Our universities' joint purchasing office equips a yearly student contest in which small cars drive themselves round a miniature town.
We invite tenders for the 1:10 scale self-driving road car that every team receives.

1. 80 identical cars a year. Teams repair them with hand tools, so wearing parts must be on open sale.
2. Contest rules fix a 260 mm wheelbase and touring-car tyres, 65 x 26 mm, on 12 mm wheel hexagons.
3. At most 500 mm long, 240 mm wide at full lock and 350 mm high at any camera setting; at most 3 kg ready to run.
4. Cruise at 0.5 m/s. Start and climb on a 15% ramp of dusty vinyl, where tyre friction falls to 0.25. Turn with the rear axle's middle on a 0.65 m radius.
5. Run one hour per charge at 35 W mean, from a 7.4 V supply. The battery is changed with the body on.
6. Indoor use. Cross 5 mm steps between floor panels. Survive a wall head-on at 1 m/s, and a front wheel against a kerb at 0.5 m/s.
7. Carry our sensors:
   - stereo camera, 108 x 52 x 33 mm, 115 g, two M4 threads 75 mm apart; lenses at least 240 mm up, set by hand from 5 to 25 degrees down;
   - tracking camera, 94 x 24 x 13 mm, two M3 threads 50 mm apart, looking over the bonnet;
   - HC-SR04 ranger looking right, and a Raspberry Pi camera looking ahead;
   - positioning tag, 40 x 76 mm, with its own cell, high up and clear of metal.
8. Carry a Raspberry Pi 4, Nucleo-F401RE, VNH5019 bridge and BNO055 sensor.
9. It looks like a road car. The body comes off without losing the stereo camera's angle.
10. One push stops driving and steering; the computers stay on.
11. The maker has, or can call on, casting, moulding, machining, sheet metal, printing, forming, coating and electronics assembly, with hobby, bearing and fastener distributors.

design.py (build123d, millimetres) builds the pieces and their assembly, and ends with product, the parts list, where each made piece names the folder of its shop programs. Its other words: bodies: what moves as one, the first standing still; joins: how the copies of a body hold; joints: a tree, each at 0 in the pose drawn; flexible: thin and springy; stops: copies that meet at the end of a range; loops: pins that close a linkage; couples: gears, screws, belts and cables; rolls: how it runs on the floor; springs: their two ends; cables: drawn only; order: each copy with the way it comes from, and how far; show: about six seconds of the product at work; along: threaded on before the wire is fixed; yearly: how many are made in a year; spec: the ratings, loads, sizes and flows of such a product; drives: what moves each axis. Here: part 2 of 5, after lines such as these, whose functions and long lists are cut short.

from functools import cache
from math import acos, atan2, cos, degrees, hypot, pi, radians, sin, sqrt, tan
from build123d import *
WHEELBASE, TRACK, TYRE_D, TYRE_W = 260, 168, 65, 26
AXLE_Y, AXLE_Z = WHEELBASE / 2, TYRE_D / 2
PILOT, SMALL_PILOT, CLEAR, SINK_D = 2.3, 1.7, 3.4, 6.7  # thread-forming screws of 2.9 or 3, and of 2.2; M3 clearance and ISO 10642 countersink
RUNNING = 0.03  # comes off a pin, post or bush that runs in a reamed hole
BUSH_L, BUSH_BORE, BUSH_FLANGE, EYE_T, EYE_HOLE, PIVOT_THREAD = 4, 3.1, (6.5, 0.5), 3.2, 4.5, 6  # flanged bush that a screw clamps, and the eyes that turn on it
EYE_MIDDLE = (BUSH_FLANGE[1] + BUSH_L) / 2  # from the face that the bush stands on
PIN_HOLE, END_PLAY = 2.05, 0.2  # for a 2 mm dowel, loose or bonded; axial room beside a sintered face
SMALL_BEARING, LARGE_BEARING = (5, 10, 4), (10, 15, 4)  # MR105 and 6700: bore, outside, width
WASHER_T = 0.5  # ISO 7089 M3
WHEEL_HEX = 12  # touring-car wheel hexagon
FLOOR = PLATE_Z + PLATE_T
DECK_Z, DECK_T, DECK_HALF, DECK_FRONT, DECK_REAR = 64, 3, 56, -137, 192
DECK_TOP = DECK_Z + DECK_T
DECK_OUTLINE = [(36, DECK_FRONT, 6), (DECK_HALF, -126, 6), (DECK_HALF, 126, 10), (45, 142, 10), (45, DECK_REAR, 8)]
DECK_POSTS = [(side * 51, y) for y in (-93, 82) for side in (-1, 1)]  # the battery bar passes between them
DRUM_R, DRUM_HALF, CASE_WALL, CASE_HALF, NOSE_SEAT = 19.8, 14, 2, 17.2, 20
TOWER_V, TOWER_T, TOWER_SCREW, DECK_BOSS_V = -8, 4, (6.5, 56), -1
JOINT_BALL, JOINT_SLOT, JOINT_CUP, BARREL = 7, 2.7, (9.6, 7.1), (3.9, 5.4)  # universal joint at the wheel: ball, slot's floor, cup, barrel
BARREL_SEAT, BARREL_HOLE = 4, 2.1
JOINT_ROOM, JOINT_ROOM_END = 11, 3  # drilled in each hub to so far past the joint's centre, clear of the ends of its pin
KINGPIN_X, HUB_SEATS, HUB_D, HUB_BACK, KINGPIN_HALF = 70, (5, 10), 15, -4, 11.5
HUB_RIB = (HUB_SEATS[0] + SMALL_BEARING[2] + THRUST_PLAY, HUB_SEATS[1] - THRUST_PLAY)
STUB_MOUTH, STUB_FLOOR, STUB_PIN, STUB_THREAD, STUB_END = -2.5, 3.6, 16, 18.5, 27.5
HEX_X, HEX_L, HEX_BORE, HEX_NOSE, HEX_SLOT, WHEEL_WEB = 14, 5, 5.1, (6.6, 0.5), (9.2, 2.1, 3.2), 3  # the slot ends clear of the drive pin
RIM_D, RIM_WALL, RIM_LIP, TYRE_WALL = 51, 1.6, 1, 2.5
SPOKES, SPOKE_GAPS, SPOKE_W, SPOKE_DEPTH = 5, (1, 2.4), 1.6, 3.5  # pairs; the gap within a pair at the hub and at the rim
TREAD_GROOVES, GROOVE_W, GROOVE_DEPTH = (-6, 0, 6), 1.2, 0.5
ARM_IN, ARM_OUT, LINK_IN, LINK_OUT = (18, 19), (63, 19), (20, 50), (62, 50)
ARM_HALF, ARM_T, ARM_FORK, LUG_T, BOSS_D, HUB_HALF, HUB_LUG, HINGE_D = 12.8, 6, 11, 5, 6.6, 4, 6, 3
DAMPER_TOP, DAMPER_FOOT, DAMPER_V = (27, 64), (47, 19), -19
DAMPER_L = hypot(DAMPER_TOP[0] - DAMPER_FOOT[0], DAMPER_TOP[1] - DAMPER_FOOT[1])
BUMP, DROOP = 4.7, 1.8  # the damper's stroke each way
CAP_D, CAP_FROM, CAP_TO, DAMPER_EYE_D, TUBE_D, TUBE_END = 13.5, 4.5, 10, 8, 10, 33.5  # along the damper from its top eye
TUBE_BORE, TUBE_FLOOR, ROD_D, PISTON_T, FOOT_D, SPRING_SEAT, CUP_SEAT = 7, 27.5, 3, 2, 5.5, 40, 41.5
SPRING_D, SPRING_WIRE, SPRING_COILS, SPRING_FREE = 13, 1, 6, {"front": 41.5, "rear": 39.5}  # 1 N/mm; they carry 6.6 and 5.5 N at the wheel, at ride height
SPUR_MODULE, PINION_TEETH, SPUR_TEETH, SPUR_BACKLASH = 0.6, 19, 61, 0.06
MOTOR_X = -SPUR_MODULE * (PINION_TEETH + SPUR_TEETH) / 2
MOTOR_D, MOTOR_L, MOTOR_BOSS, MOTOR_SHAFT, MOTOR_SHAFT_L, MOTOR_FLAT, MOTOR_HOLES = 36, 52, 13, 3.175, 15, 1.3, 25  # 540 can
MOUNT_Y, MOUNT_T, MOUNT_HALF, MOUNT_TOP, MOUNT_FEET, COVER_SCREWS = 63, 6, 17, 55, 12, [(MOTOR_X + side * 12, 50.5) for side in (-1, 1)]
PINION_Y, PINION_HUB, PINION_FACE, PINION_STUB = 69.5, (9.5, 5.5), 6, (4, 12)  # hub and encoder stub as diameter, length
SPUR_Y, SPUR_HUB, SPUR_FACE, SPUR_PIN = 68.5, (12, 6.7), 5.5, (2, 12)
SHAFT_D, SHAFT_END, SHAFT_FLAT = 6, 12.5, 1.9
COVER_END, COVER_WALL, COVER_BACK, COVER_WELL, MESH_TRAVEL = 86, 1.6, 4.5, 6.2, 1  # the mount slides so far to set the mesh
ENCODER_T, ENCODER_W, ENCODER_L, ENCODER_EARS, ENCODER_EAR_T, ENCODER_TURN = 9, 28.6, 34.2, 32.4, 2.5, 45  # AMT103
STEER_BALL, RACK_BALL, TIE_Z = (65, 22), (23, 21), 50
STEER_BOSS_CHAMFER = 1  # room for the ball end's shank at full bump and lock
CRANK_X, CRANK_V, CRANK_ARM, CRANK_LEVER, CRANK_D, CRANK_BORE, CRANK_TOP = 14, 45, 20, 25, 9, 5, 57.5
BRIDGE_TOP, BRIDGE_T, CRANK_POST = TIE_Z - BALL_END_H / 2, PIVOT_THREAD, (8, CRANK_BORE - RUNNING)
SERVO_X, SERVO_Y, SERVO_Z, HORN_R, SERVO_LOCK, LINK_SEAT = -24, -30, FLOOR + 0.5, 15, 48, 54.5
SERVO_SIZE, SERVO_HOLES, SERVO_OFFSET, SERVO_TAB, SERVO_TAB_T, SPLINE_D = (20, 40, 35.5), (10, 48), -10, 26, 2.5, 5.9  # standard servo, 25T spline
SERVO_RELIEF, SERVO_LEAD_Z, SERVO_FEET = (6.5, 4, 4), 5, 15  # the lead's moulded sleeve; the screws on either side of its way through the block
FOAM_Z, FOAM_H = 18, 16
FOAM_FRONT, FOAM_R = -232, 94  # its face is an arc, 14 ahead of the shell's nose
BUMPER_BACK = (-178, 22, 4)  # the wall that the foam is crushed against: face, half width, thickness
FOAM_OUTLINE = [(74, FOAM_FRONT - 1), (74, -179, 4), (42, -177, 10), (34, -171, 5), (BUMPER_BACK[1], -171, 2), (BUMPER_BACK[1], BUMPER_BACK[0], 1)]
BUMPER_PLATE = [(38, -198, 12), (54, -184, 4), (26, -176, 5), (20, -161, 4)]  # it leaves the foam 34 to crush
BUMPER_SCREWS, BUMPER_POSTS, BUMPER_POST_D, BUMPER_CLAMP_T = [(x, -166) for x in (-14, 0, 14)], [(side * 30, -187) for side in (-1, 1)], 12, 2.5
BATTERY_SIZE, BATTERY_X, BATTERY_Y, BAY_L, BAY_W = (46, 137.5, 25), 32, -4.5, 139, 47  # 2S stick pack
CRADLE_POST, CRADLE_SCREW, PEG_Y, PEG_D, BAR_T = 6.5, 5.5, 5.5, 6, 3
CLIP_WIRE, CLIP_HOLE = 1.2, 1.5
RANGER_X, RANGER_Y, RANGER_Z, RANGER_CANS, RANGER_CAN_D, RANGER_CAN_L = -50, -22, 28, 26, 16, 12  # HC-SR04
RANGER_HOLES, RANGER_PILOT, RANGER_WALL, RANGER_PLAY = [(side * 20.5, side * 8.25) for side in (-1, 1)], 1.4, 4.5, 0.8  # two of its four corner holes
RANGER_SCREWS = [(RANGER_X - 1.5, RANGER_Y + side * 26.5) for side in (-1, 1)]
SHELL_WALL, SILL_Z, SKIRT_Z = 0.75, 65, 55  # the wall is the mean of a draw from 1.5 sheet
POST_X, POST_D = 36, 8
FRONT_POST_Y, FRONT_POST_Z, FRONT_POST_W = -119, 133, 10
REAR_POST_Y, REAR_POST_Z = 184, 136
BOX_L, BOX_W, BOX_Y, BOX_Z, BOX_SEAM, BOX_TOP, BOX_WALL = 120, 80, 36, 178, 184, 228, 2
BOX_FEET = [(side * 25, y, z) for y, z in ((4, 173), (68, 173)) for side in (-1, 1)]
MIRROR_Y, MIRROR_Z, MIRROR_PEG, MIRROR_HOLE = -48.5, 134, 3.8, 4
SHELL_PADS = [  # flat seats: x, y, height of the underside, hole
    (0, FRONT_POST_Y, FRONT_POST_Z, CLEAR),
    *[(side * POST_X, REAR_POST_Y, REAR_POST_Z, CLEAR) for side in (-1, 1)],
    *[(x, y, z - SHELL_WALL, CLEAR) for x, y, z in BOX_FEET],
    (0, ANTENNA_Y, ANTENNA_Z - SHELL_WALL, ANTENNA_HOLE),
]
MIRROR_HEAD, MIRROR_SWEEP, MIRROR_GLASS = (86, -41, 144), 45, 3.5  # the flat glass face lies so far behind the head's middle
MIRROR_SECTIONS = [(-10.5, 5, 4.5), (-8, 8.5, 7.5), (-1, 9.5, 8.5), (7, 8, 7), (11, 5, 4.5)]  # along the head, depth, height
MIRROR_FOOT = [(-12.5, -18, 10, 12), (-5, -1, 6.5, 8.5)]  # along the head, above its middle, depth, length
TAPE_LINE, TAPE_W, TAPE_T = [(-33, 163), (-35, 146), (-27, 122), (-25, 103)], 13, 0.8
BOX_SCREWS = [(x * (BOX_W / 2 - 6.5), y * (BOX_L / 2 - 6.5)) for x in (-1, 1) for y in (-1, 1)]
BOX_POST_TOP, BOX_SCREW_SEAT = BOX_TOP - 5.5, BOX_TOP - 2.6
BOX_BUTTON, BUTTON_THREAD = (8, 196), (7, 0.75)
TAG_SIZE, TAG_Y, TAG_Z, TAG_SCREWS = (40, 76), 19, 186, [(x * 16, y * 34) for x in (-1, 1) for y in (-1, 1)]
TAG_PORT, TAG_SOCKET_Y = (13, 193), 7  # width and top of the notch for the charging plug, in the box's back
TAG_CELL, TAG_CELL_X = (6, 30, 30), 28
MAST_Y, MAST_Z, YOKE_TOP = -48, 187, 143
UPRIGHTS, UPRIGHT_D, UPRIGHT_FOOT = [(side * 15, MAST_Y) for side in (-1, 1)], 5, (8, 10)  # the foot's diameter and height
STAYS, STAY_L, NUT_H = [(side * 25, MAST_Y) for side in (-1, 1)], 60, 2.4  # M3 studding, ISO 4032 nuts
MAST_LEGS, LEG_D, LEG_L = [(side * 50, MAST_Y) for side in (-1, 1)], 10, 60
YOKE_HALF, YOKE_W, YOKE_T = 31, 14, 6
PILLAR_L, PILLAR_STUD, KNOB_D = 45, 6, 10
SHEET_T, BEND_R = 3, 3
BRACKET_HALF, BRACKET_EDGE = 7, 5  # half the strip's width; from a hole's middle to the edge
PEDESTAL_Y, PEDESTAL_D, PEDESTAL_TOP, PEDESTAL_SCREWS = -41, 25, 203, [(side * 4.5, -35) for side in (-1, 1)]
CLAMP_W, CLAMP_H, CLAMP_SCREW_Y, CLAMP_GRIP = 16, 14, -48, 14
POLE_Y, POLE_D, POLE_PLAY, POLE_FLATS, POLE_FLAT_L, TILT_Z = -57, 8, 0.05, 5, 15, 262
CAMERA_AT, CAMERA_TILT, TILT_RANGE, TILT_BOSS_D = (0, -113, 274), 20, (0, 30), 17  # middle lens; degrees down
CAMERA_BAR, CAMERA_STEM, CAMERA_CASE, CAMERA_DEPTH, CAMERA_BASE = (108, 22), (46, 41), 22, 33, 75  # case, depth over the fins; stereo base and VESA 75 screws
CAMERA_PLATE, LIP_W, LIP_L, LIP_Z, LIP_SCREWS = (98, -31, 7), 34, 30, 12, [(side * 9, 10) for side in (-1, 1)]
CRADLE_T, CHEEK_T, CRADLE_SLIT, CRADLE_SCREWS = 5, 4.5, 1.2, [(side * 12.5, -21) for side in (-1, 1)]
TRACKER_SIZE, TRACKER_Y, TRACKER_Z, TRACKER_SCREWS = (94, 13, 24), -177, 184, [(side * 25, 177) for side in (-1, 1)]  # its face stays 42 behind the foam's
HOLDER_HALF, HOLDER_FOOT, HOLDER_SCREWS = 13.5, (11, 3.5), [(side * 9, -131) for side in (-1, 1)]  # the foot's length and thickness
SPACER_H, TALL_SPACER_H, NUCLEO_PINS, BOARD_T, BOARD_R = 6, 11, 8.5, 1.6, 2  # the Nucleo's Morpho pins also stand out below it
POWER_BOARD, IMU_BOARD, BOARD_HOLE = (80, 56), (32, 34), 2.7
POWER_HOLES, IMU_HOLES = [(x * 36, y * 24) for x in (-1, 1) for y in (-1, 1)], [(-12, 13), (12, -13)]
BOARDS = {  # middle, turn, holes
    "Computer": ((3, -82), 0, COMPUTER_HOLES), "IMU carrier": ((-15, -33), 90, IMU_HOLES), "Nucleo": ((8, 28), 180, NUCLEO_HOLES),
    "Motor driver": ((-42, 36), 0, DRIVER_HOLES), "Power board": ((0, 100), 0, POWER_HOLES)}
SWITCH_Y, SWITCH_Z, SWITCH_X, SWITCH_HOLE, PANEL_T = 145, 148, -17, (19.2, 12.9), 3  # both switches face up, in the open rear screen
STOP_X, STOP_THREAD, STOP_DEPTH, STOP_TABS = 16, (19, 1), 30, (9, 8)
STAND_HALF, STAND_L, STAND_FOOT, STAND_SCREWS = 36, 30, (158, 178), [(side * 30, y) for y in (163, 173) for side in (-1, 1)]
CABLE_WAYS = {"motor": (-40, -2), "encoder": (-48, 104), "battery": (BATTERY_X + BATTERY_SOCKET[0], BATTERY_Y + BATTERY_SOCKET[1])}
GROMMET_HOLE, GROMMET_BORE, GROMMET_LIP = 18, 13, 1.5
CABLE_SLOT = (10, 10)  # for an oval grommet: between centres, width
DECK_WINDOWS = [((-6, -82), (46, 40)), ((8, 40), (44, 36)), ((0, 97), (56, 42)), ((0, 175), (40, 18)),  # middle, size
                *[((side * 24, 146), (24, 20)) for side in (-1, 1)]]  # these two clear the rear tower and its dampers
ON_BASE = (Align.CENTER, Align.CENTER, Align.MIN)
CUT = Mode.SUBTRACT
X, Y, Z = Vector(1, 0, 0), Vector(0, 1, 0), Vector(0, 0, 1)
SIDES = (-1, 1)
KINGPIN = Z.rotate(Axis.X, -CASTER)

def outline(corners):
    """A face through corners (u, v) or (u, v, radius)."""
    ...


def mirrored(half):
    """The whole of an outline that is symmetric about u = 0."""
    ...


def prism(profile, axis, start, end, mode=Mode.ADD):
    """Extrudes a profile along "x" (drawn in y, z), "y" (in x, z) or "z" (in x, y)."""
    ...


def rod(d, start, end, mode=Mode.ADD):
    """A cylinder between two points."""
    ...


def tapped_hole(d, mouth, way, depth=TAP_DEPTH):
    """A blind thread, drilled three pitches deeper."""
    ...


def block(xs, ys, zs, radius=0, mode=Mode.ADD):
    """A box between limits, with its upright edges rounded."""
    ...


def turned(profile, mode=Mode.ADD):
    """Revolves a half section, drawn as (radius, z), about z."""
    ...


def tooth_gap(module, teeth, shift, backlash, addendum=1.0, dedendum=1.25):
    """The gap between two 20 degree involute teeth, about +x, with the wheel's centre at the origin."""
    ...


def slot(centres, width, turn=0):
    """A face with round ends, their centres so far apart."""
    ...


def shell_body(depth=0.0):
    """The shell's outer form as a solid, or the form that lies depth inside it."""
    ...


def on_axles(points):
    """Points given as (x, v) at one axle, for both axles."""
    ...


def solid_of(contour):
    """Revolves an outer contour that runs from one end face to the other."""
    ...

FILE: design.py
BARREL_CONTOUR = [(BARREL[0] / 2 - 0.3, -BARREL[1] / 2), (BARREL[0] / 2, 0.3 - BARREL[1] / 2), (BARREL[0] / 2, BARREL[1] / 2 - 0.3), (BARREL[0] / 2 - 0.3, BARREL[1] / 2)]


def make_joint_barrel():
    with BuildPart() as barrel:
        solid_of(BARREL_CONTOUR)
        rod(BARREL_HOLE, (-3, 0, 0), (3, 0, 0), CUT)
    return barrel.part


JOURNAL = SMALL_BEARING[0] / 2
STUB_AXLE = [(JOINT_CUP[0] / 2, STUB_MOUTH), (JOINT_CUP[0] / 2, HUB_SEATS[0] - 0.8), (JOINT_CUP[0] / 2 - 0.4, HUB_SEATS[0] - 0.4), (JOURNAL + 0.6, HUB_SEATS[0] - 0.4),
             (JOURNAL + 0.6, HUB_SEATS[0]), (JOURNAL, HUB_SEATS[0]), (JOURNAL, STUB_THREAD - 0.5), (2, STUB_THREAD), (2, STUB_END - 0.5), (1.5, STUB_END)]


def make_stub_axle():
    with BuildPart() as axle:
        solid_of(STUB_AXLE)
        rod(JOINT_CUP[1], (0, 0, STUB_MOUTH), (0, 0, STUB_FLOOR), CUT)
        for z in (0, STUB_PIN):
            rod(PIN_HOLE, (-5, 0, z), (5, 0, z), CUT)
    return axle.part


SHAFT_TIP, SHAFT_SHOULDER = AXLE_Y - SHAFT_END, AXLE_Y - NOSE_SEAT - SMALL_BEARING[2] - END_PLAY
SHAFT_HALF = [(SHAFT_D / 2, SHAFT_SHOULDER), (JOURNAL, SHAFT_SHOULDER), (JOURNAL, SHAFT_TIP - 0.4), (JOURNAL - 0.4, SHAFT_TIP)]
SHAFT_FLAT_FROM, SPUR_PIN_Y = AXLE_Y - NOSE_SEAT - END_PLAY, SPUR_Y + SPUR_HUB[1] / 2


def make_centre_shaft():
    with BuildPart() as shaft:
        solid_of([*[(r, -z) for r, z in SHAFT_HALF[::-1]], *SHAFT_HALF])
        for end in SIDES:
            block((-3, 3), (-3, -SHAFT_FLAT), (end * SHAFT_FLAT_FROM, end * SHAFT_TIP), mode=CUT)
        rod(SPUR_PIN[0], (-5, 0, SPUR_PIN_Y), (5, 0, SPUR_PIN_Y), CUT)
    return shaft.part


def spur_teeth(teeth, start, end):
    cutter = Solid.extrude(Pos(0, 0, start) * tooth_gap(SPUR_MODULE, teeth, 0, SPUR_BACKLASH), Z * (end - start))
    with PolarLocations(0, teeth):
        add(cutter, mode=CUT)


def tip_radius(teeth):
    return SPUR_MODULE * (teeth + 2) / 2


SPUR_BLANK = [(SPUR_HUB[0] / 2, 0), (SPUR_HUB[0] / 2, SPUR_HUB[1]), (tip_radius(SPUR_TEETH), SPUR_HUB[1]), (tip_radius(SPUR_TEETH), SPUR_HUB[1] + SPUR_FACE)]
PINION_TEETH_END = PINION_HUB[1] + PINION_FACE
PINION_BLANK = [(PINION_HUB[0] / 2, 0), (PINION_HUB[0] / 2, PINION_HUB[1]), (tip_radius(PINION_TEETH), PINION_HUB[1]), (tip_radius(PINION_TEETH), PINION_TEETH_END),
                (PINION_STUB[0] / 2, PINION_TEETH_END), (PINION_STUB[0] / 2, PINION_TEETH_END + PINION_STUB[1] - 0.4), (PINION_STUB[0] / 2 - 0.4, PINION_TEETH_END + PINION_STUB[1])]
PINION_BORE = (3.2, MOUNT_Y + MOTOR_SHAFT_L + 0.5 - PINION_Y)


def make_spur():
    with BuildPart() as spur:
        solid_of(SPUR_BLANK)
        spur_teeth(SPUR_TEETH, *[z for _, z in SPUR_BLANK[-2:]])
        rod(SHAFT_D, (0, 0, 0), (0, 0, 20), CUT)
        rod(SPUR_PIN[0], (-10, 0, SPUR_HUB[1] / 2), (10, 0, SPUR_HUB[1] / 2), CUT)
    return spur.part


def make_pinion():
    with BuildPart() as pinion:
        solid_of(PINION_BLANK)
        spur_teeth(PINION_TEETH, PINION_HUB[1], PINION_TEETH_END)
        rod(PINION_BORE[0], (0, 0, 0), (0, 0, PINION_BORE[1]), CUT)
        rod(3, (0, 0, PINION_HUB[1] / 2), (0, -6, PINION_HUB[1] / 2), CUT)
    return pinion.part


def mount_outline():
    """The motor mount seen from behind, about the motor's axis."""
    with BuildSketch(mode=Mode.PRIVATE) as mount:
        add(outline(mirrored([(MOUNT_HALF, FLOOR - AXLE_Z), (MOUNT_HALF, MOUNT_TOP - AXLE_Z, 4)])))
        Circle(MOTOR_BOSS / 2 + 0.1, mode=CUT)
    return mount.sketch


def make_motor_mount():
    with BuildPart() as mount:
        prism(mount_outline(), "z", 0, MOUNT_T)
        for side in SIDES:
            rod(CLEAR, (0, side * MOTOR_HOLES / 2, 0), (0, side * MOTOR_HOLES / 2, MOUNT_T), CUT)
            tapped_hole(3, (side * MOUNT_FEET, FLOOR - AXLE_Z, MOUNT_T / 2), Y)
        for x, z in COVER_SCREWS:
            rod(3, (x - MOTOR_X, z - AXLE_Z, 0), (x - MOTOR_X, z - AXLE_Z, MOUNT_T), CUT)
    return mount.part


def encoder_screws():
    reach = ENCODER_EARS / 2
    return [(MOTOR_X + side * reach * cos(radians(ENCODER_TURN)), AXLE_Z + side * reach * sin(radians(ENCODER_TURN))) for side in SIDES]


def make_gear_cover():
    front, room = MOUNT_Y + MOUNT_T, tip_radius(SPUR_TEETH) + 1
    left, right = room + COVER_WALL, MOTOR_X - MOUNT_HALF
    with BuildPart() as cover:
        prism([(right, FLOOR), (left, FLOOR), (left, AXLE_Z + left, left - 1), (right, AXLE_Z + left, 3)], "y", front, COVER_END)
        for x, z in COVER_SCREWS:
            rod(COVER_WELL + 2 * COVER_WALL, (x, front, z), (x, COVER_END, z))
        inside = [(right + COVER_WALL, 0), (room, 0), (room, AXLE_Z + room, room - 1), (-8, AXLE_Z + room), (-14, 47.8), (-30, 48.5), (right + COVER_WALL, 44)]
        prism(inside, "y", front + 3.5, COVER_END - COVER_BACK, CUT)
        for x, width, top, start, end in ((0, SPUR_HUB[0] + 1.5, AXLE_Z, front, front + 5), (MOTOR_X, 11, AXLE_Z + MOTOR_HOLES / 2 - 2, front, front + 5),
                                          (0, SHAFT_D + 1.5, AXLE_Z, front + 5, COVER_END), (MOTOR_X, PINION_STUB[0] + 1.5, AXLE_Z, front + 5, COVER_END)):
            prism(Pos(x, top - 15) * slot(30, width, 90), "y", start, end, CUT)  # slots, to drop over the shafts
        for x, z in COVER_SCREWS:
            rod(CLEAR, (x, front, z), (x, COVER_END, z), CUT)
            rod(COVER_WELL, (x, front + 3, z), (x, COVER_END, z), CUT)
        for x, z in encoder_screws():
            rod(SMALL_PILOT, (x, COVER_END - COVER_BACK - 1, z), (x, COVER_END, z), CUT)
    return cover.part


# ---------------------------------------------------------------- Suspension, hubs and wheels

ARM_L = ARM_OUT[0] - ARM_IN[0]


def make_wishbone(stock=0.0):
    damper = DAMPER_FOOT[0] - ARM_IN[0]
    with BuildPart() as arm:
        with BuildSketch(Plane.XY.offset(-ARM_T / 2)):
            add(outline([(0, -ARM_HALF), (6, -ARM_HALF), (ARM_L - 9, -ARM_FORK), (ARM_L, -ARM_FORK), (ARM_L, ARM_FORK), (ARM_L - 9, ARM_FORK), (6, ARM_HALF), (0, ARM_HALF)]))
            add(outline([(6, -8.5, 2), (damper - 6, -7, 2), (damper - 6, 7, 2), (6, 8.5, 2)]), mode=CUT)
        extrude(amount=ARM_T)
        rod(BOSS_D, (0, -ARM_HALF, 0), (0, ARM_HALF, 0))
        rod(BOSS_D, (ARM_L, -ARM_FORK, 0), (ARM_L, ARM_FORK, 0))
        rod(BOSS_D, (damper, DAMPER_V + EYE_MIDDLE, 0), (damper, -8, 0))
        block((ARM_L - 8.5, ARM_L + 8), (-HUB_LUG - END_PLAY, HUB_LUG + END_PLAY), (-5, 5), 1, CUT)
        for x in (0, ARM_L):
            rod(HINGE_D - 2 * stock, (x, -15, 0), (x, 15, 0), CUT)
        rod(PILOT, (damper, DAMPER_V, 0), (damper, 15, 0), CUT)
    return arm.part


def make_upper_link(stock=0.0):
    length = LINK_OUT[0] - LINK_IN[0]
    with BuildPart() as link:
        with BuildSketch(Plane.XZ):
            Rectangle(length, 4.6, align=(Align.MIN, Align.CENTER))
            with Locations((0, 0), (length, 0)):
                Circle(4)
                Circle(EYE_HOLE / 2 - stock, mode=CUT)
        extrude(amount=EYE_T / 2, both=True)
    return link.part


HUB_LOW, HUB_HIGH = (ARM_OUT[0] - KINGPIN_X, ARM_OUT[1] - AXLE_Z), (LINK_OUT[0] - KINGPIN_X, LINK_OUT[1] - AXLE_Z)


def hub_pivots(stock):
    """The long lug for the wishbone's pin, which holds the toe, and the ear for the upper link."""
    for (x, z), half, hole in ((HUB_LOW, HUB_LUG, HINGE_D - 2 * stock), (HUB_HIGH, HUB_HALF, PILOT)):
        rod(BOSS_D, (x, -half, z), (x, half, z))
        rod(hole, (x, -half, z), (x, half, z), CUT)
    x, z = HUB_HIGH
    for side in SIDES:  # seats for the bush's flange
        rod(BUSH_FLANGE[0] + 0.5, (x, side * (HUB_HALF - BUSH_FLANGE[1]), z), (x, side * HUB_LUG, z), CUT)


def hub_bore(stock=0.0):
    """Two bearing seats with a rib between them, and room for the axle's cup and its pin."""
    ring, end = SMALL_BEARING[1] / 2, HUB_SEATS[1] + SMALL_BEARING[2]
    seat, rib = ring - stock, (HUB_RIB[0] - stock, HUB_RIB[1] + stock)
    section = [(-9, 0), (-9, ring + 0.2), (HUB_SEATS[0] - 0.4, ring + 0.2), (HUB_SEATS[0], seat), (rib[0], seat), (rib[0], ring - 0.7),
               (rib[1], ring - 0.7), (rib[1], seat), (end - 0.3, seat), (end, ring + 0.3), (end, 0)]
    revolve(outline(section), Axis.X, mode=CUT)
    rod(JOINT_ROOM - 2 * stock, (HUB_BACK, 0, 0), (JOINT_ROOM_END, 0, 0), CUT)


def make_caster_block(stock=0.0):
    """The left one."""
    low, high = (KINGPIN_HALF + EYE_MIDDLE + side * EYE_T / 2 for side in SIDES)
    with BuildPart() as block_:
        with BuildSketch(Plane((0, 0, 0), x_dir=X, z_dir=X.cross(KINGPIN))):
            add(outline([(0, -high), (-11, -high), (-13.5, -low, 3), (-13.5, high, 3), (0, high), (0, low), (-10, low, 3), (-10, -low, 3), (0, -low)]))
        extrude(amount=HUB_HALF, both=True)
        rod(15.4, (-13.5, 0, 0), (-10, 0, 0))
        for side in SIDES:
            rod(8.8, KINGPIN * side * low, KINGPIN * side * high)
        hub_pivots(stock)
        rod(10.6, (-15, 0, 0), (-9, 0, 0), CUT)
        rod(EYE_HOLE - 2 * stock, KINGPIN * -high, KINGPIN * high, CUT)
    return block_.part


def make_right_caster_block(stock=0.0):
    with BuildPart() as block_:
        add(mirror(make_caster_block(stock), Plane.YZ, mode=Mode.PRIVATE))
    return block_.part


def make_left_knuckle(stock=0.0):
    x, v, top = STEER_BALL[0] - KINGPIN_X, STEER_BALL[1], BRIDGE_TOP - AXLE_Z
    with BuildPart() as knuckle:
        rod(HUB_D, (HUB_BACK, 0, 0), (HUB_SEATS[1] + SMALL_BEARING[2], 0, 0))
        rod(7.6, KINGPIN * -KINGPIN_HALF, KINGPIN * KINGPIN_HALF)
        with BuildSketch(Plane((1, 4, 1.5), x_dir=X, z_dir=Y)):
            RectangleRounded(7, 9, 1.5)
        with BuildSketch(Plane((x, v, top - 4.2), x_dir=X, z_dir=Y)):
            RectangleRounded(5, 5.5, 1.5)
        loft()
        rod(BOSS_D, (x, v, top - 7.6), (x, v, top))
        chamfer(knuckle.edges().sort_by(Axis.Z)[-1], STEER_BOSS_CHAMFER)
        hub_bore(stock)
        rod(PILOT, KINGPIN * -KINGPIN_HALF, KINGPIN * KINGPIN_HALF, CUT)
        rod(PILOT, (x, v, top - 10), (x, v, top), CUT)
    return knuckle.part


def make_right_knuckle(stock=0.0):
    with BuildPart() as knuckle:
        add(mirror(make_left_knuckle(stock), Plane.YZ, mode=Mode.PRIVATE))
    return knuckle.part


def make_rear_upright(stock=0.0):
    with BuildPart() as upright:
        rod(HUB_D, (HUB_BACK, 0, 0), (HUB_SEATS[1] + SMALL_BEARING[2], 0, 0))
        prism([(HUB_LOW[0] - 2, HUB_LOW[1] + 1), (HUB_LOW[0] + 2, HUB_LOW[1] - 2), (8, -5), (8, 5), (HUB_HIGH[0] + 2.5, HUB_HIGH[1] + 1.5), (HUB_HIGH[0] - 2, HUB_HIGH[1] - 1),
               (HUB_BACK, 6), (HUB_BACK, -6)], "y", -HUB_HALF, HUB_HALF)
        hub_pivots(stock)
        hub_bore(stock)
    return upright.part


CLIP_GROOVE, PIN_END = (2.3, 0.65), 1.2  # DIN 6799 2.3
INNER_PIN_L, OUTER_PIN_L = 2 * (ARM_HALF + 0.2 + LUG_T), 2 * ARM_FORK


def hinge_pin(grip):
    """The contour of a hinge pin with a clip groove at each end."""
    r, inner = (HINGE_D - RUNNING) / 2, grip / 2 + END_PLAY
    outer = inner + CLIP_GROOVE[1]
    half = [(r, inner), (CLIP_GROOVE[0] / 2, inner), (CLIP_GROOVE[0] / 2, outer), (r, outer), (r, outer + PIN_END - 0.3), (r - 0.3, outer + PIN_END)]
    return [*[(radius, -z) for radius, z in half[::-1]], *half]


def make_inner_pin():
    with BuildPart() as pin:
        solid_of(hinge_pin(INNER_PIN_L))
    return pin.part


def make_outer_pin():
    with BuildPart() as pin:
        solid_of(hinge_pin(OUTER_PIN_L))
    return pin.part


BUSH_R = (EYE_HOLE - RUNNING) / 2
PIVOT_BUSH = [(BUSH_FLANGE[0] / 2, 0), (BUSH_FLANGE[0] / 2, BUSH_FLANGE[1]), (BUSH_R, BUSH_FLANGE[1]), (BUSH_R, BUSH_L - 0.3), (BUSH_R - 0.15, BUSH_L)]


def make_pivot_bush():
    with BuildPart() as bush:
        solid_of(PIVOT_BUSH)
        rod(BUSH_BORE, (0, 0, 0), (0, 0, BUSH_L), CUT)
    return bush.part


def damper_eye(centre, root, tip):
    """Flattens an end of the damper to an eye."""
    for side in SIDES:
        block((-8, 8), (side * EYE_T / 2, side * 8), (root, tip), mode=CUT)
    rod(EYE_HOLE, (0, -5, centre), (0, 5, centre), CUT)


EYE_R, FOOT_TOP, PISTON_FACE = DAMPER_EYE_D / 2, TUBE_END + BUMP, TUBE_FLOOR - DROOP


def make_damper_cap():
    with BuildPart() as cap:
        solid_of([(EYE_R - 1.5, -EYE_R), (EYE_R, 1.5 - EYE_R), (EYE_R, CAP_FROM), (CAP_D / 2 - 1, CAP_FROM), (CAP_D / 2, CAP_FROM + 1), (CAP_D / 2, CAP_TO)])
        damper_eye(0, CAP_FROM, -EYE_R)
    return cap.part


def make_damper_tube():
    with BuildPart() as tube:
        rod(TUBE_D, (0, 0, CAP_TO), (0, 0, TUBE_END))
        rod(TUBE_BORE, (0, 0, CAP_TO), (0, 0, TUBE_FLOOR), CUT)
        rod(ROD_D + 0.1, (0, 0, TUBE_FLOOR), (0, 0, TUBE_END), CUT)
    return tube.part


def make_damper_rod():
    with BuildPart() as piston:
        rod(TUBE_BORE - 0.1, (0, 0, PISTON_FACE - PISTON_T), (0, 0, PISTON_FACE))
        rod(ROD_D, (0, 0, PISTON_FACE), (0, 0, FOOT_TOP))
    return piston.part


def make_damper_foot():
    with BuildPart() as foot:
        solid_of([(FOOT_D / 2 - 0.4, FOOT_TOP), (FOOT_D / 2, FOOT_TOP + 0.4), (FOOT_D / 2, CUP_SEAT), (EYE_R, CUP_SEAT), (EYE_R, DAMPER_L + EYE_R - 1.5), (EYE_R - 1.5, DAMPER_L + EYE_R)])
        damper_eye(DAMPER_L, CUP_SEAT + 1, DAMPER_L + EYE_R)
    return foot.part


def make_spring_cup():
    """Its slot passes the rod; the spring then holds it down on the wider foot."""
    spigot = SPRING_D / 2 - SPRING_WIRE - 0.2
    with BuildPart() as cup:
        solid_of([(spigot - 0.4, FOOT_TOP + 0.3), (spigot, FOOT_TOP + 0.7), (spigot, SPRING_SEAT), (CAP_D / 2, SPRING_SEAT), (CAP_D / 2, CUP_SEAT - 0.5), (CAP_D / 2 - 1, CUP_SEAT)])
        rod(FOOT_D + 0.2, (0, 0, FOOT_TOP), (0, 0, CUP_SEAT), CUT)
        block((0, CAP_D), (-ROD_D / 2 - 0.2, ROD_D / 2 + 0.2), (FOOT_TOP, CUP_SEAT), mode=CUT)
    return cup.part


def make_spring():
    with BuildPart() as spring:
        Cylinder(SPRING_D / 2, SPRING_SEAT - CAP_TO, align=ON_BASE)
        Cylinder(SPRING_D / 2 - SPRING_WIRE, SPRING_SEAT - CAP_TO, align=ON_BASE, mode=CUT)
    return spring.part


def make_wheel_hex():
    with BuildPart() as hub:
        with BuildSketch(Plane.XY.offset(HEX_NOSE[1])):
            RegularPolygon(WHEEL_HEX / 2, 6, major_radius=False)
        extrude(amount=HEX_L - HEX_NOSE[1])
        rod(HEX_NOSE[0], (0, 0, 0), (0, 0, HEX_NOSE[1]))
        rod(HEX_BORE, (0, 0, 0), (0, 0, HEX_L), CUT)
        prism(slot(*HEX_SLOT[:2]), "z", 0, HEX_SLOT[2], CUT)
    return hub.part


WHEEL_SEAT = KINGPIN_X + HEX_X + HEX_L - TRACK / 2  # from the wheel's middle plane to the face on the hexagon


def make_wheel():
    rim, half = RIM_D / 2, TYRE_W / 2
    with BuildPart() as wheel:
        with BuildSketch(Plane.XY.offset(WHEEL_SEAT + 1)):
            with PolarLocations(0, SPOKES, start_angle=-90):
                for side in SIDES:
                    root, tip = (side * gap / 2 for gap in SPOKE_GAPS)
                    add(outline([(6, root), (rim - 1, tip), (rim - 1, tip + side * SPOKE_W), (6, root + side * SPOKE_W)]))
        extrude(amount=half - WHEEL_SEAT - 1)
        dish = [(0, half - 2.5), (8, half - 2.5), (rim - 2, half - 0.4), (rim, half - 0.4)]
        turned([*dish, *[(r, z - SPOKE_DEPTH) for r, z in dish[::-1]]], Mode.INTERSECT)
        turned([(rim - RIM_WALL, -half), (rim - 0.5, -half), (rim, 0.5 - half), (rim, half - RIM_LIP), (rim + RIM_LIP, half - RIM_LIP), (rim + RIM_LIP, half), (rim - RIM_WALL, half)])
        turned([(0, WHEEL_SEAT - 4), (8.8, WHEEL_SEAT - 4), (8.8, WHEEL_SEAT + 2), (7, half - 2), (0, half - 2)])
        with BuildSketch(Plane.XY.offset(WHEEL_SEAT)):
            RegularPolygon(WHEEL_HEX / 2 + 0.1, 6, major_radius=False)
        extrude(amount=-4, mode=CUT)
        rod(4.2, (0, 0, 0), (0, 0, half), CUT)
        rod(11, (0, 0, WHEEL_SEAT + WHEEL_WEB), (0, 0, half), CUT)
    return wheel.part


def tyre_section(hollow=True):
    rim, tread, half = RIM_D / 2, TYRE_D / 2, TYRE_W / 2
    side = [(rim, half - RIM_LIP), (rim + RIM_LIP, half - RIM_LIP), (rim + RIM_LIP + 1, half), (tread, half, 3)]
    with BuildSketch(mode=Mode.PRIVATE) as section:
        add(outline([*side, *[(c[0], -c[1], *c[2:]) for c in side[::-1]]]))
        with Locations(*[(tread, z) for z in TREAD_GROOVES]):
            Rectangle(2 * GROOVE_DEPTH, GROOVE_W, mode=CUT)
        if hollow:
            room = half - TYRE_WALL - 0.5
            add(outline([(rim - 1, -room), (tread - TYRE_WALL, -room, 1), (tread - TYRE_WALL, room, 1), (rim - 1, room)]), mode=CUT)
    return section.sketch


def make_tyre():
    with BuildPart() as tyre:
        turned(tyre_section())
    return tyre.part


INSERT_W = TYRE_W - 2 * TYRE_WALL - 1


def insert_outline():
    with BuildSketch(mode=Mode.PRIVATE) as ring:
        Circle(TYRE_D / 2 - TYRE_WALL)
        Circle(RIM_D / 2, mode=CUT)
    return ring.sketch


def make_tyre_insert():
    with BuildPart() as insert:
        prism(insert_outline(), "z", 0, INSERT_W)
    return insert.part


# ---------------------------------------------------------------- Steering

CRANK_FOOT = BRIDGE_TOP + EYE_MIDDLE - EYE_T / 2
CRANK_POST_CONTOUR = [(CRANK_POST[0] / 2, 0), (CRANK_POST[0] / 2, CRANK_FOOT - FLOOR - 0.15), (CRANK_POST[1] / 2, CRANK_FOOT - FLOOR - 0.15),
                      (CRANK_POST[1] / 2, CRANK_TOP - FLOOR - 0.1), (CRANK_POST[1] / 2 - 0.3, CRANK_TOP + 0.2 - FLOOR)]


def tapped_ends(length):
    tapped_hole(3, (0, 0, 0), Z)
    tapped_hole(3, (0, 0, length), -Z)


def make_crank_post():
    with BuildPart() as post:
        solid_of(CRANK_POST_CONTOUR)
        tapped_ends(CRANK_POST_CONTOUR[-1][1])
    return post.part


def lever(tip, tip_d, start, end):
    """A tapered arm from the hub at the origin to a round tip."""
    with BuildSketch(mode=Mode.PRIVATE) as arm:
        along = Vector(tip).normalized()
        across = Vector(-along.Y, along.X)
        add(outline([tuple(p)[:2] for p in (across * 3.8, across * -3.8, Vector(tip) - across * 2.6, Vector(tip) + across * 2.6)]))
        with Locations(tip):
            Circle(tip_d / 2)
    prism(arm.sketch, "z", start, end)


def bellcrank(driven, stock):
    with BuildPart() as crank:
        rod(CRANK_D, (0, 0, CRANK_FOOT), (0, 0, CRANK_TOP))
        lever((0, -CRANK_ARM), 8, CRANK_FOOT, CRANK_FOOT + EYE_T)
        if driven:
            lever((-CRANK_LEVER, 0), BOSS_D, CRANK_FOOT, LINK_SEAT)
            rod(PILOT, (-CRANK_LEVER, 0, CRANK_FOOT), (-CRANK_LEVER, 0, CRANK_TOP), CUT)
        rod(CRANK_BORE - 2 * stock, (0, 0, CRANK_FOOT), (0, 0, CRANK_TOP), CUT)
        rod(EYE_HOLE - 2 * stock, (0, -CRANK_ARM, CRANK_FOOT), (0, -CRANK_ARM, CRANK_TOP), CUT)
    return crank.part


def make_bellcrank(stock=0.0):
    return bellcrank(driven=True, stock=stock)


def make_idler_crank(stock=0.0):
    return bellcrank(driven=False, stock=stock)


def make_bridge():
    pivot_v = CRANK_V - CRANK_ARM
    with BuildPart() as bridge:
        prism(mirrored([(CRANK_X - 1, pivot_v - 3, 4), (RACK_BALL[0], RACK_BALL[1] - 2), (RACK_BALL[0] + 1.5, RACK_BALL[1] + 2), (CRANK_X + 2, pivot_v + 3.6, 4)]), "z", BRIDGE_TOP - BRIDGE_T, BRIDGE_TOP)
        for side in SIDES:
            rod(BOSS_D, (side * RACK_BALL[0], RACK_BALL[1], BRIDGE_TOP - 7), (side * RACK_BALL[0], RACK_BALL[1], BRIDGE_TOP))
            for x, v in (RACK_BALL, (CRANK_X, pivot_v)):
                rod(PILOT, (side * x, v, BRIDGE_TOP - 8), (side * x, v, BRIDGE_TOP), CUT)
    return bridge.part


def make_servo_block():
    height, half, way = SERVO_Z + SERVO_TAB - FLOOR, SERVO_FEET / 2 + 3.6, SERVO_RELIEF[0] / 2 + 0.5
    with BuildPart() as post:
        block((-half, half), (-3.6, 3.6), (0, height), 2)
        prism(mirrored([(way, 0), (way, 10, 2)]), "y", -5, 5, CUT)  # open below, to straddle the servo's lead and slide over its sleeve
        for side in SIDES:
            rod(PILOT, (side * SERVO_FEET / 2, 0, 0), (side * SERVO_FEET / 2, 0, 9), CUT)
            rod(PILOT, (side * SERVO_HOLES[0] / 2, 0, height - 9), (side * SERVO_HOLES[0] / 2, 0, height), CUT)
    return post.part


# ---------------------------------------------------------------- Bumper, battery and ranger mounts


def make_bumper_plate():
    (face, half, wall), top = BUMPER_BACK, FOAM_Z + FOAM_H
    with BuildPart() as plate:
        prism(mirrored(BUMPER_PLATE), "z", FLOOR, FOAM_Z)
        block((-half, half), (face, face + wall), (FLOOR, top), 1)
        for x, y in BUMPER_SCREWS:  # buttresses, which take the screws
            prism([(face + wall, FLOOR), (y + 4, FLOOR), (y + 4, FLOOR + 8), (face + wall, top)], "x", x - 3.5, x + 3.5)
            rod(PILOT, (x, y, FLOOR), (x, y, FLOOR + 8), CUT)
        for x, y in BUMPER_POSTS:
            rod(BUMPER_POST_D, (x, y, FLOOR), (x, y, top))
            rod(PILOT, (x, y, FLOOR), (x, y, top), CUT)
    return plate.part


def foam_outline():
    with BuildSketch(mode=Mode.PRIVATE) as foam:
        add(outline(mirrored(FOAM_OUTLINE)))
        with Locations((0, FOAM_FRONT + FOAM_R)):
            Circle(FOAM_R, mode=Mode.INTERSECT)
        fillet(foam.vertices().group_by(Axis.Y)[0], 10)
        with Locations(*BUMPER_POSTS):
            Circle(BUMPER_POST_D / 2, mode=CUT)
    return foam.sketch


def make_bumper_foam():
    with BuildPart() as foam:
        prism(foam_outline(), "z", 0, FOAM_H)
    return foam.part


def make_bumper_clamp():
    with BuildPart() as clamp:
        with BuildSketch():
            SlotCenterToCenter(2 * BUMPER_POSTS[1][0], 14)
            SlotCenterToCenter(2 * BUMPER_POSTS[1][0] - 24, 6, mode=CUT)
            with Locations(*[(x, 0) for x, _ in BUMPER_POSTS]):
                Circle(CLEAR / 2, mode=CUT)
        extrude(amount=BUMPER_CLAMP_T)
    return clamp.part

def make_battery_cradle():
    """One end of the battery bay; the pack lies toward -y."""
    half, clip = BAY_W / 2, BATTERY_SIZE[2] + BAR_T + CLIP_WIRE / 2 + 0.1
    with BuildPart() as cradle:
        prism(mirrored([(half, 0), (half, -7), (half + 2, -7), (half + 2, 3, 1), (9, 3), (9, CRADLE_POST + 3.6, 3)]), "z", 0, 10)
        rod(9, (0, PEG_Y, 0), (0, PEG_Y, BATTERY_SIZE[2]))
        rod(PEG_D, (0, PEG_Y, 0), (0, PEG_Y, clip + 3))
        chamfer(cradle.edges().sort_by(Axis.Z)[-1], 1)
        rod(CLIP_HOLE, (0, 0, clip), (0, 2 * PEG_Y, clip), CUT)
        for side in SIDES:
            rod(PILOT, (side * CRADLE_SCREW, CRADLE_POST, 0), (side * CRADLE_SCREW, CRADLE_POST, 9), CUT)
    return cradle.part


BAR_PEGS = BAY_L / 2 + PEG_Y


def make_battery_bar():
    with BuildPart() as bar:
        with BuildSketch():
            SlotCenterToCenter(2 * BAR_PEGS, 14, rotation=90)
            with Locations((0, -BAR_PEGS), (0, BAR_PEGS)):
                Circle(PEG_D / 2 + 0.2, mode=CUT)
            with GridLocations(0, 42, 1, 3):
                SlotOverall(34, 6, rotation=90, mode=CUT)
        extrude(amount=BAR_T)
    return bar.part


def make_ranger_holder():
    with BuildPart() as holder:
        prism(mirrored([(26, FLOOR), (24, RANGER_Z + 11.5, 3)]), "x", RANGER_X - RANGER_WALL, RANGER_X)
        for x, y in RANGER_SCREWS:
            rod(7, (x, y - RANGER_Y, FLOOR), (x, y - RANGER_Y, FLOOR + 8))
            rod(PILOT, (x, y - RANGER_Y, FLOOR), (x, y - RANGER_Y, FLOOR + 8), CUT)
        for side in SIDES:
            rod(RANGER_CAN_D + RANGER_PLAY, (RANGER_X - RANGER_WALL, side * RANGER_CANS / 2, RANGER_Z), (RANGER_X, side * RANGER_CANS / 2, RANGER_Z), CUT)
        for y, z in RANGER_HOLES:
            rod(RANGER_PILOT, (RANGER_X - RANGER_WALL, y, RANGER_Z + z), (RANGER_X, y, RANGER_Z + z), CUT)
    return holder.part


# ---------------------------------------------------------------- Deck and boards


def board_place(name):
    (x, y), turn, _ = BOARDS[name]
    return Location((x, y, DECK_TOP + (TALL_SPACER_H if name == "Nucleo" else SPACER_H)), turn)


def on_board(name, x, y, z=BOARD_T):
    return (board_place(name) * Pos(x, y, z)).position


BOARD_HEADS = {name: [on_board(name, *hole) for hole in holes] for name, (_, _, holes) in BOARDS.items()}
BOARD_SCREWS = [(head.X, head.Y) for heads in BOARD_HEADS.values() for head in heads]
CASE_POSTS = on_axles([(0, DECK_BOSS_V)])
BODY_POSTS = [(x, y) for x, y, _, _ in SHELL_PADS[:3]]


def deck_outline():
    with BuildSketch(mode=Mode.PRIVATE) as deck:
        add(outline(mirrored(DECK_OUTLINE)))
        with Locations(*DECK_POSTS, *CASE_POSTS, *BODY_POSTS, *MAST_LEGS, *HOLDER_SCREWS, *STAND_SCREWS):
            Circle(CLEAR / 2, mode=CUT)
        with Locations(*BOARD_SCREWS):
            Circle(BOARD_HOLE / 2, mode=CUT)
        for middle, size in DECK_WINDOWS:
            with Locations(middle):
                RectangleRounded(*size, 4, mode=CUT)
        with Locations(CABLE_WAYS["motor"]):
            Circle(GROMMET_HOLE / 2, mode=CUT)
        with Locations(CABLE_WAYS["encoder"], CABLE_WAYS["battery"]):
            SlotCenterToCenter(*CABLE_SLOT, rotation=90, mode=CUT)
    return deck.sketch


def make_deck():
    with BuildPart() as deck:
        prism(deck_outline(), "z", 0, DECK_T)
    return deck.part


def make_switch_stand():
    front, rear, under = SWITCH_Y - STAND_L / 2, SWITCH_Y + STAND_L / 2, SWITCH_Z - PANEL_T
    with BuildPart() as stand:
        prism([(STAND_FOOT[0], DECK_TOP), (STAND_FOOT[1], DECK_TOP), (STAND_FOOT[1], DECK_TOP + 9), (rear, under - 8), (rear, SWITCH_Z, 1), (front, SWITCH_Z, 1), (front, under - 8),
               (STAND_FOOT[0], DECK_TOP + 9)], "x", -STAND_HALF, STAND_HALF)
        inside, foot = STAND_HALF - PANEL_T, STAND_SCREWS[-1][0] - 4
        prism(mirrored([(foot, DECK_TOP), (foot, DECK_TOP + 8), (inside, DECK_TOP + 14), (inside, under, 3)]), "y", front, STAND_FOOT[1], CUT)
        with BuildSketch(Plane.XY.offset(under)):
            with Locations((SWITCH_X, SWITCH_Y)):
                Rectangle(*SWITCH_HOLE)
            with Locations((STOP_X, SWITCH_Y)):
                Circle(STOP_THREAD[0] / 2 + 0.15)
        extrude(amount=PANEL_T, mode=CUT)
        block((-inside, inside), (rear - 2, rear), (under - 34, under))  # web against sway
        for x, y in STAND_SCREWS:
            rod(PILOT, (x, y, DECK_TOP), (x, y, DECK_TOP + 8), CUT)
    return stand.part


def bare_board(size, holes):
    with BuildPart() as board:
        with BuildSketch():
            RectangleRounded(*size, BOARD_R)
            with Locations(*holes):
                Circle(BOARD_HOLE / 2, mode=CUT)
        extrude(amount=BOARD_T)
    return board.part


def make_power_board():
    return bare_board(POWER_BOARD, POWER_HOLES)


def make_imu_carrier():
    return bare_board(IMU_BOARD, IMU_HOLES)


def chamfered_bar(d, length):
    return [(d / 2 - 0.4, 0), (d / 2, 0.4), (d / 2, length - 0.4), (d / 2 - 0.4, length)]


def tapped_bar(d, length):
    with BuildPart() as bar:
        solid_of(chamfered_bar(d, length))
        tapped_ends(length)
    return bar.part


def make_front_post():
    with BuildPart() as post:
        Box(FRONT_POST_W, FRONT_POST_W, FRONT_POST_Z - DECK_TOP, align=ON_BASE)
        tapped_ends(FRONT_POST_Z - DECK_TOP)
    return post.part


def make_rear_post():
    return tapped_bar(POST_D, REAR_POST_Z - DECK_TOP)


# ---------------------------------------------------------------- What the shell carries


@cache
def make_left_mirror():
    head = Location(MIRROR_HEAD, MIRROR_SWEEP)
    with BuildPart() as wing:
        for along, depth, height in MIRROR_SECTIONS:
            with BuildSketch(Plane(head * Pos(along, MIRROR_GLASS - depth / 2) * Plane.YZ.location)):
                RectangleRounded(depth, height, 0.35 * height)
        loft()
        for along, up, depth, length in MIRROR_FOOT:
            with BuildSketch(Plane(head * Pos(along, MIRROR_GLASS - 0.5 - depth / 2, up))):
                RectangleRounded(length, depth, 0.4 * depth)
        loft()
        add(shell_body(), mode=CUT)
        rod(MIRROR_PEG, (MIRROR_HEAD[0] - 10, MIRROR_Y, MIRROR_Z), (MIRROR_HEAD[0] - 2.5, MIRROR_Y, MIRROR_Z))
    return wing.part


def make_right_mirror():
    with BuildPart() as wing:
        add(mirror(make_left_mirror(), Plane.YZ, mode=Mode.PRIVATE))
    return wing.part


def make_cable_tape():
    with BuildPart() as tape:
        prism([*[(y - TAPE_W / 2, z) for y, z in TAPE_LINE], *[(y + TAPE_W / 2, z) for y, z in TAPE_LINE[::-1]]], "x", -100, -56)
        add(shell_body(-TAPE_T), mode=Mode.INTERSECT)
        add(shell_body(), mode=CUT)
    return tape.part


def box_walls(bottom, top, inset=0.0, mode=Mode.ADD):
    x, y = BOX_W / 2 - inset, BOX_L / 2 - inset
    block((-x, x), (-y, y), (bottom, top), max(2 - inset, 0.5), mode)


def make_box_base():
    with BuildPart() as base:
        box_walls(BOX_Z, BOX_SEAM)
        box_walls(BOX_SEAM, BOX_SEAM + 1.5, BOX_WALL + 0.2)  # lip that locates the cover
        box_walls(BOX_Z + BOX_WALL, BOX_TOP, BOX_WALL + 1.4, CUT)
        for x, y in BOX_SCREWS:
            rod(7.4, (x, y, BOX_Z), (x, y, BOX_POST_TOP))
            rod(PILOT, (x, y, BOX_POST_TOP - 8), (x, y, BOX_POST_TOP), CUT)
        for room, mode in ((1.8, Mode.ADD), (0.2, CUT)):  # pocket for the cell
            x, y = TAG_CELL[0] / 2 + room, TAG_CELL[1] / 2 + room
            block((TAG_CELL_X - x, TAG_CELL_X + x), (-y, y), (BOX_Z + BOX_WALL, BOX_Z + 14), mode=mode)
        for x, y, z in BOX_FEET:
            rod(8, (x, y - BOX_Y, z), (x, y - BOX_Y, BOX_SEAM - 1))
            rod(PILOT, (x, y - BOX_Y, z), (x, y - BOX_Y, BOX_SEAM), CUT)
        for x, y in TAG_SCREWS:
            rod(5, (x, y + TAG_Y, BOX_Z), (x, y + TAG_Y, TAG_Z))
            rod(SMALL_PILOT, (x, y + TAG_Y, BOX_Z + 1.5), (x, y + TAG_Y, TAG_Z), CUT)
    return base.part


def make_box_cover():
    with BuildPart() as cover:
        box_walls(BOX_SEAM, BOX_TOP)
        fillet(cover.edges().group_by(Axis.Z)[-1], 1)
        box_walls(BOX_SEAM, BOX_TOP - BOX_WALL, BOX_WALL, CUT)
        for x, y in BOX_SCREWS:
            rod(10, (x, y, BOX_POST_TOP), (x, y, BOX_TOP - 1))
            rod(CLEAR, (x, y, BOX_POST_TOP), (x, y, BOX_TOP), CUT)
            rod(6, (x, y, BOX_SCREW_SEAT), (x, y, BOX_TOP), CUT)
        block((TAG_CELL_X - 1.5, TAG_CELL_X + 1.5), (-12, 1), (BOX_Z + BOX_WALL + TAG_CELL[2] + 0.3, BOX_TOP - 1))  # keeps the cell in its pocket
        rod(BUTTON_THREAD[0] + 0.2, (-BOX_W / 2, *BOX_BUTTON), (BOX_WALL - BOX_W / 2, *BOX_BUTTON), CUT)
        prism(mirrored([(TAG_PORT[0] / 2, BOX_SEAM), (TAG_PORT[0] / 2, TAG_PORT[1], 2)]), "y", BOX_L / 2 - BOX_WALL, BOX_L / 2, CUT)
    return cover.part


# ---------------------------------------------------------------- Mast

UPRIGHT_L, LEG_TOP = MAST_Z - YOKE_TOP, DECK_TOP + LEG_L
UPRIGHT = [*chamfered_bar(*UPRIGHT_FOOT)[:2], (UPRIGHT_FOOT[0] / 2, UPRIGHT_FOOT[1]), (UPRIGHT_D / 2, UPRIGHT_FOOT[1] + (UPRIGHT_FOOT[0] - UPRIGHT_D) / 2), (UPRIGHT_D / 2, UPRIGHT_L)]
PILLAR_FOOT = FRONT_POST_Z + SHELL_WALL + WASHER_T
KNOB_H = MAST_Z - PILLAR_FOOT - PILLAR_L


def make_mast_leg():
    return tapped_bar(LEG_D, LEG_L)


def make_mast_yoke():
    """It spans the boards from leg to leg, and rises into the open windscreen."""
    leg, under = MAST_LEGS[1][0], YOKE_TOP - YOKE_T
    with BuildPart() as yoke:
        prism(mirrored([(YOKE_HALF - 1, under, 2), (leg - 10, LEG_TOP, 4), (leg + YOKE_W, LEG_TOP), (leg + YOKE_W, LEG_TOP + YOKE_T), (leg - 7, LEG_TOP + YOKE_T, 2), (YOKE_HALF + 2, YOKE_TOP, 6)]),
              "y", -YOKE_W, YOKE_W)
        prism(slot(2 * leg, YOKE_W), "z", LEG_TOP, YOKE_TOP, Mode.INTERSECT)
        for x, _ in (*MAST_LEGS, *UPRIGHTS, *STAYS):
            rod(CLEAR, (x, 0, LEG_TOP), (x, 0, YOKE_TOP), CUT)
    return yoke.part


def make_upright():
    with BuildPart() as upright:
        solid_of(UPRIGHT)
        tapped_ends(UPRIGHT_L)
    return upright.part


def make_pillar_knob():
    with BuildPart() as knob:
        Sphere(KNOB_D / 2)
        Box(2 * KNOB_D, 2 * KNOB_D, KNOB_H, mode=Mode.INTERSECT)
        Hole(CLEAR / 2)
    return knob.part


def bend(corner, half_width, turn):
    """A quarter bend along x about the line through corner (y, z); turn says which quarter."""
    with BuildSketch(mode=Mode.PRIVATE) as quarter:
        Circle(BEND_R + SHEET_T)
        Circle(BEND_R, mode=CUT)
        Rectangle(10, 10, align=(Align.MIN, Align.MIN), rotation=turn, mode=Mode.INTERSECT)
    prism(Pos(*corner) * quarter.sketch, "x", -half_width, half_width)


BRACKET_BEND, BRACKET_KNEE = TRACKER_Y + SHEET_T + BEND_R, MAST_Z - BEND_R


def bracket_base():
    """A narrow strip, with a cross arm over the uprights and a tail under the pedestal."""
    arm, (tail, rear) = STAYS[1][0] + BRACKET_EDGE, (size + BRACKET_EDGE for size in PEDESTAL_SCREWS[1])
    front, back = MAST_Y - BRACKET_EDGE, MAST_Y + BRACKET_EDGE
    with BuildSketch(mode=Mode.PRIVATE) as base:
        add(outline(mirrored([(BRACKET_HALF, BRACKET_BEND), (BRACKET_HALF, front, 4), (arm, front, 4), (arm, back, 4), (tail, back, 3), (tail, rear, 4)])))
        with Locations((0, FRONT_POST_Y), *UPRIGHTS, *STAYS, *PEDESTAL_SCREWS):
            Circle(CLEAR / 2, mode=CUT)
    return base.sketch


def bracket_flange():
    """The flange that carries the lower camera, in x and z."""
    x, z = TRACKER_SCREWS[1]
    return outline(mirrored([(BRACKET_HALF, BRACKET_KNEE), (BRACKET_HALF, z + BRACKET_EDGE, 1), (x + BRACKET_EDGE, z + BRACKET_EDGE, 3), (x + BRACKET_EDGE, z - BRACKET_EDGE, 3)]))


def make_forward_bracket():
    with BuildPart() as bracket:
        prism(bracket_base(), "z", MAST_Z, MAST_Z + SHEET_T)
        bend((BRACKET_BEND, BRACKET_KNEE), BRACKET_HALF, 90)
        prism(bracket_flange(), "y", TRACKER_Y, TRACKER_Y + SHEET_T)
        for x, z in TRACKER_SCREWS:
            rod(CLEAR, (x, TRACKER_Y, z), (x, TRACKER_Y + SHEET_T, z), CUT)
    return bracket.part


def make_pedestal():
    foot = MAST_Z + SHEET_T
    with BuildPart() as pedestal:
        solid_of([(PEDESTAL_D / 2, foot), (PEDESTAL_D / 2, PEDESTAL_TOP, 2)])
        for x, y in PEDESTAL_SCREWS:
            rod(CLEAR, (x, y - PEDESTAL_Y, foot), (x, y - PEDESTAL_Y, PEDESTAL_TOP), CUT)
    return pedestal.part


def make_pole_clamp():
    top, half = PEDESTAL_TOP + CLAMP_H, CLAMP_W / 2
    with BuildPart() as clamp:
        block((-half, half), (POLE_Y - half, PEDESTAL_Y + 11), (PEDESTAL_TOP, top), 3)
        chamfer(clamp.edges().group_by(Axis.Z)[-1], 1.5)
        with BuildSketch(Plane((0, POLE_Y, PEDESTAL_TOP))):  # the jaws close on the pole's flats, which set its yaw
            Circle((POLE_D + POLE_PLAY) / 2)
            Rectangle(POLE_FLATS + POLE_PLAY, 2 * POLE_D, mode=Mode.INTERSECT)
        extrude(amount=CLAMP_H, mode=CUT)
        block((-0.6, 0.6), (POLE_Y - half, CLAMP_SCREW_Y + 8), (PEDESTAL_TOP, top), mode=CUT)
        rod(CLEAR, (-half, CLAMP_SCREW_Y, top - CLAMP_H / 2), (half, CLAMP_SCREW_Y, top - CLAMP_H / 2), CUT)
        for side in SIDES:
            rod(7.4, (side * CLAMP_GRIP / 2, CLAMP_SCREW_Y, top - CLAMP_H / 2), (side * half, CLAMP_SCREW_Y, top - CLAMP_H / 2), CUT)
        for x, y in PEDESTAL_SCREWS:
            rod(PILOT, (x, y, PEDESTAL_TOP), (x, y, top - 2), CUT)
    return clamp.part


POLE_FOOT, TILT_HOLE = PEDESTAL_TOP + 0.5, 3.1
POLE_L, POLE_TANG = TILT_Z + POLE_D / 2 - POLE_FOOT, PEDESTAL_TOP + CLAMP_H - POLE_FOOT  # the tang's shoulders stand on the clamp


def make_pole():
    with BuildPart() as pole:
        solid_of(chamfered_bar(POLE_D, POLE_L))
        for side in SIDES:
            for heights in ((0, POLE_TANG), (POLE_L - POLE_FLAT_L, POLE_L)):
                block((side * POLE_FLATS / 2, side * POLE_D), (-POLE_D, POLE_D), heights, mode=CUT)
        rod(TILT_HOLE, (-5, 0, TILT_Z - POLE_FOOT), (5, 0, TILT_Z - POLE_FOOT), CUT)
    return pole.part


CAMERA_PLACE = Location(CAMERA_AT, (CAMERA_TILT, 0, 0))
TILT_PIVOT = (CAMERA_PLACE.inverse() * Pos(0, POLE_Y, TILT_Z)).position
PLATE_BACK = CAMERA_DEPTH + SHEET_T


def make_camera_cradle():
    _, y, z = TILT_PIVOT
    middle, outer, boss = CRADLE_SCREWS[0][1], POLE_FLATS / 2 + CHEEK_T, TILT_BOSS_D / 2
    with BuildPart() as cradle:
        prism(mirrored([(17, middle - 9, 2), (17, middle + 9, 2)]), "y", PLATE_BACK, PLATE_BACK + CRADLE_T)
        prism([(PLATE_BACK, middle - 9), (y - 4, z - boss + 1), (y + 4, z + boss - 1), (PLATE_BACK, middle + 9)], "x", -outer, outer)
        rod(TILT_BOSS_D, (-outer, y, z), (outer, y, z))
        with BuildSketch(Plane.YZ):  # the pole's room, whose two flanks end the tilt
            with Locations((y, z)):
                Circle(POLE_D * 0.75)
                for tilt in TILT_RANGE:
                    Rectangle(POLE_D, TILT_BOSS_D, align=(Align.CENTER, Align.MAX), rotation=-tilt)
        extrude(amount=POLE_FLATS / 2, both=True, mode=CUT)
        slit = Pos(0, PLATE_BACK + CRADLE_T + CRADLE_SLIT / 2 + boss) * slot(TILT_BOSS_D, CRADLE_SLIT, 90)
        prism(slit, "z", z - TILT_BOSS_D, 0, CUT)  # down to the flange, so that the bolt draws the cheeks onto the pole
        rod(CLEAR - 0.2, (-outer, y, z), (outer, y, z), CUT)
        for x, height in CRADLE_SCREWS:
            rod(CLEAR, (x, PLATE_BACK, height), (x, PLATE_BACK + CRADLE_T, height), CUT)
    return cradle.part


def camera_plate_back():
    """The back of the camera plate, in x and z, up to where the lip's bend starts."""
    width, bottom, top = CAMERA_PLATE
    with BuildSketch(mode=Mode.PRIVATE) as back:
        add(outline(mirrored([(width / 2, bottom, 3), (width / 2, top, 3), (LIP_W / 2, top, 1), (LIP_W / 2, LIP_Z - BEND_R)])))
        with Locations(*[(side * CAMERA_BASE / 2, 0) for side in SIDES]):
            Circle(2.25, mode=CUT)
    return back.sketch


def camera_plate_lip():
    return outline(mirrored([(LIP_W / 2, PLATE_BACK - LIP_L, 3), (LIP_W / 2, CAMERA_DEPTH - BEND_R)]))


def make_camera_plate():
    with BuildPart() as plate:
        prism(camera_plate_back(), "y", CAMERA_DEPTH, PLATE_BACK)
        bend((CAMERA_DEPTH - BEND_R, LIP_Z - BEND_R), LIP_W / 2, 0)
        prism(camera_plate_lip(), "z", LIP_Z, LIP_Z + SHEET_T)
        for x, y in LIP_SCREWS:
            rod(3, (x, y, LIP_Z), (x, y, LIP_Z + SHEET_T), CUT)
        for x, z in CRADLE_SCREWS:
            rod(3, (x, CAMERA_DEPTH, z), (x, PLATE_BACK, z), CUT)
    return plate.part
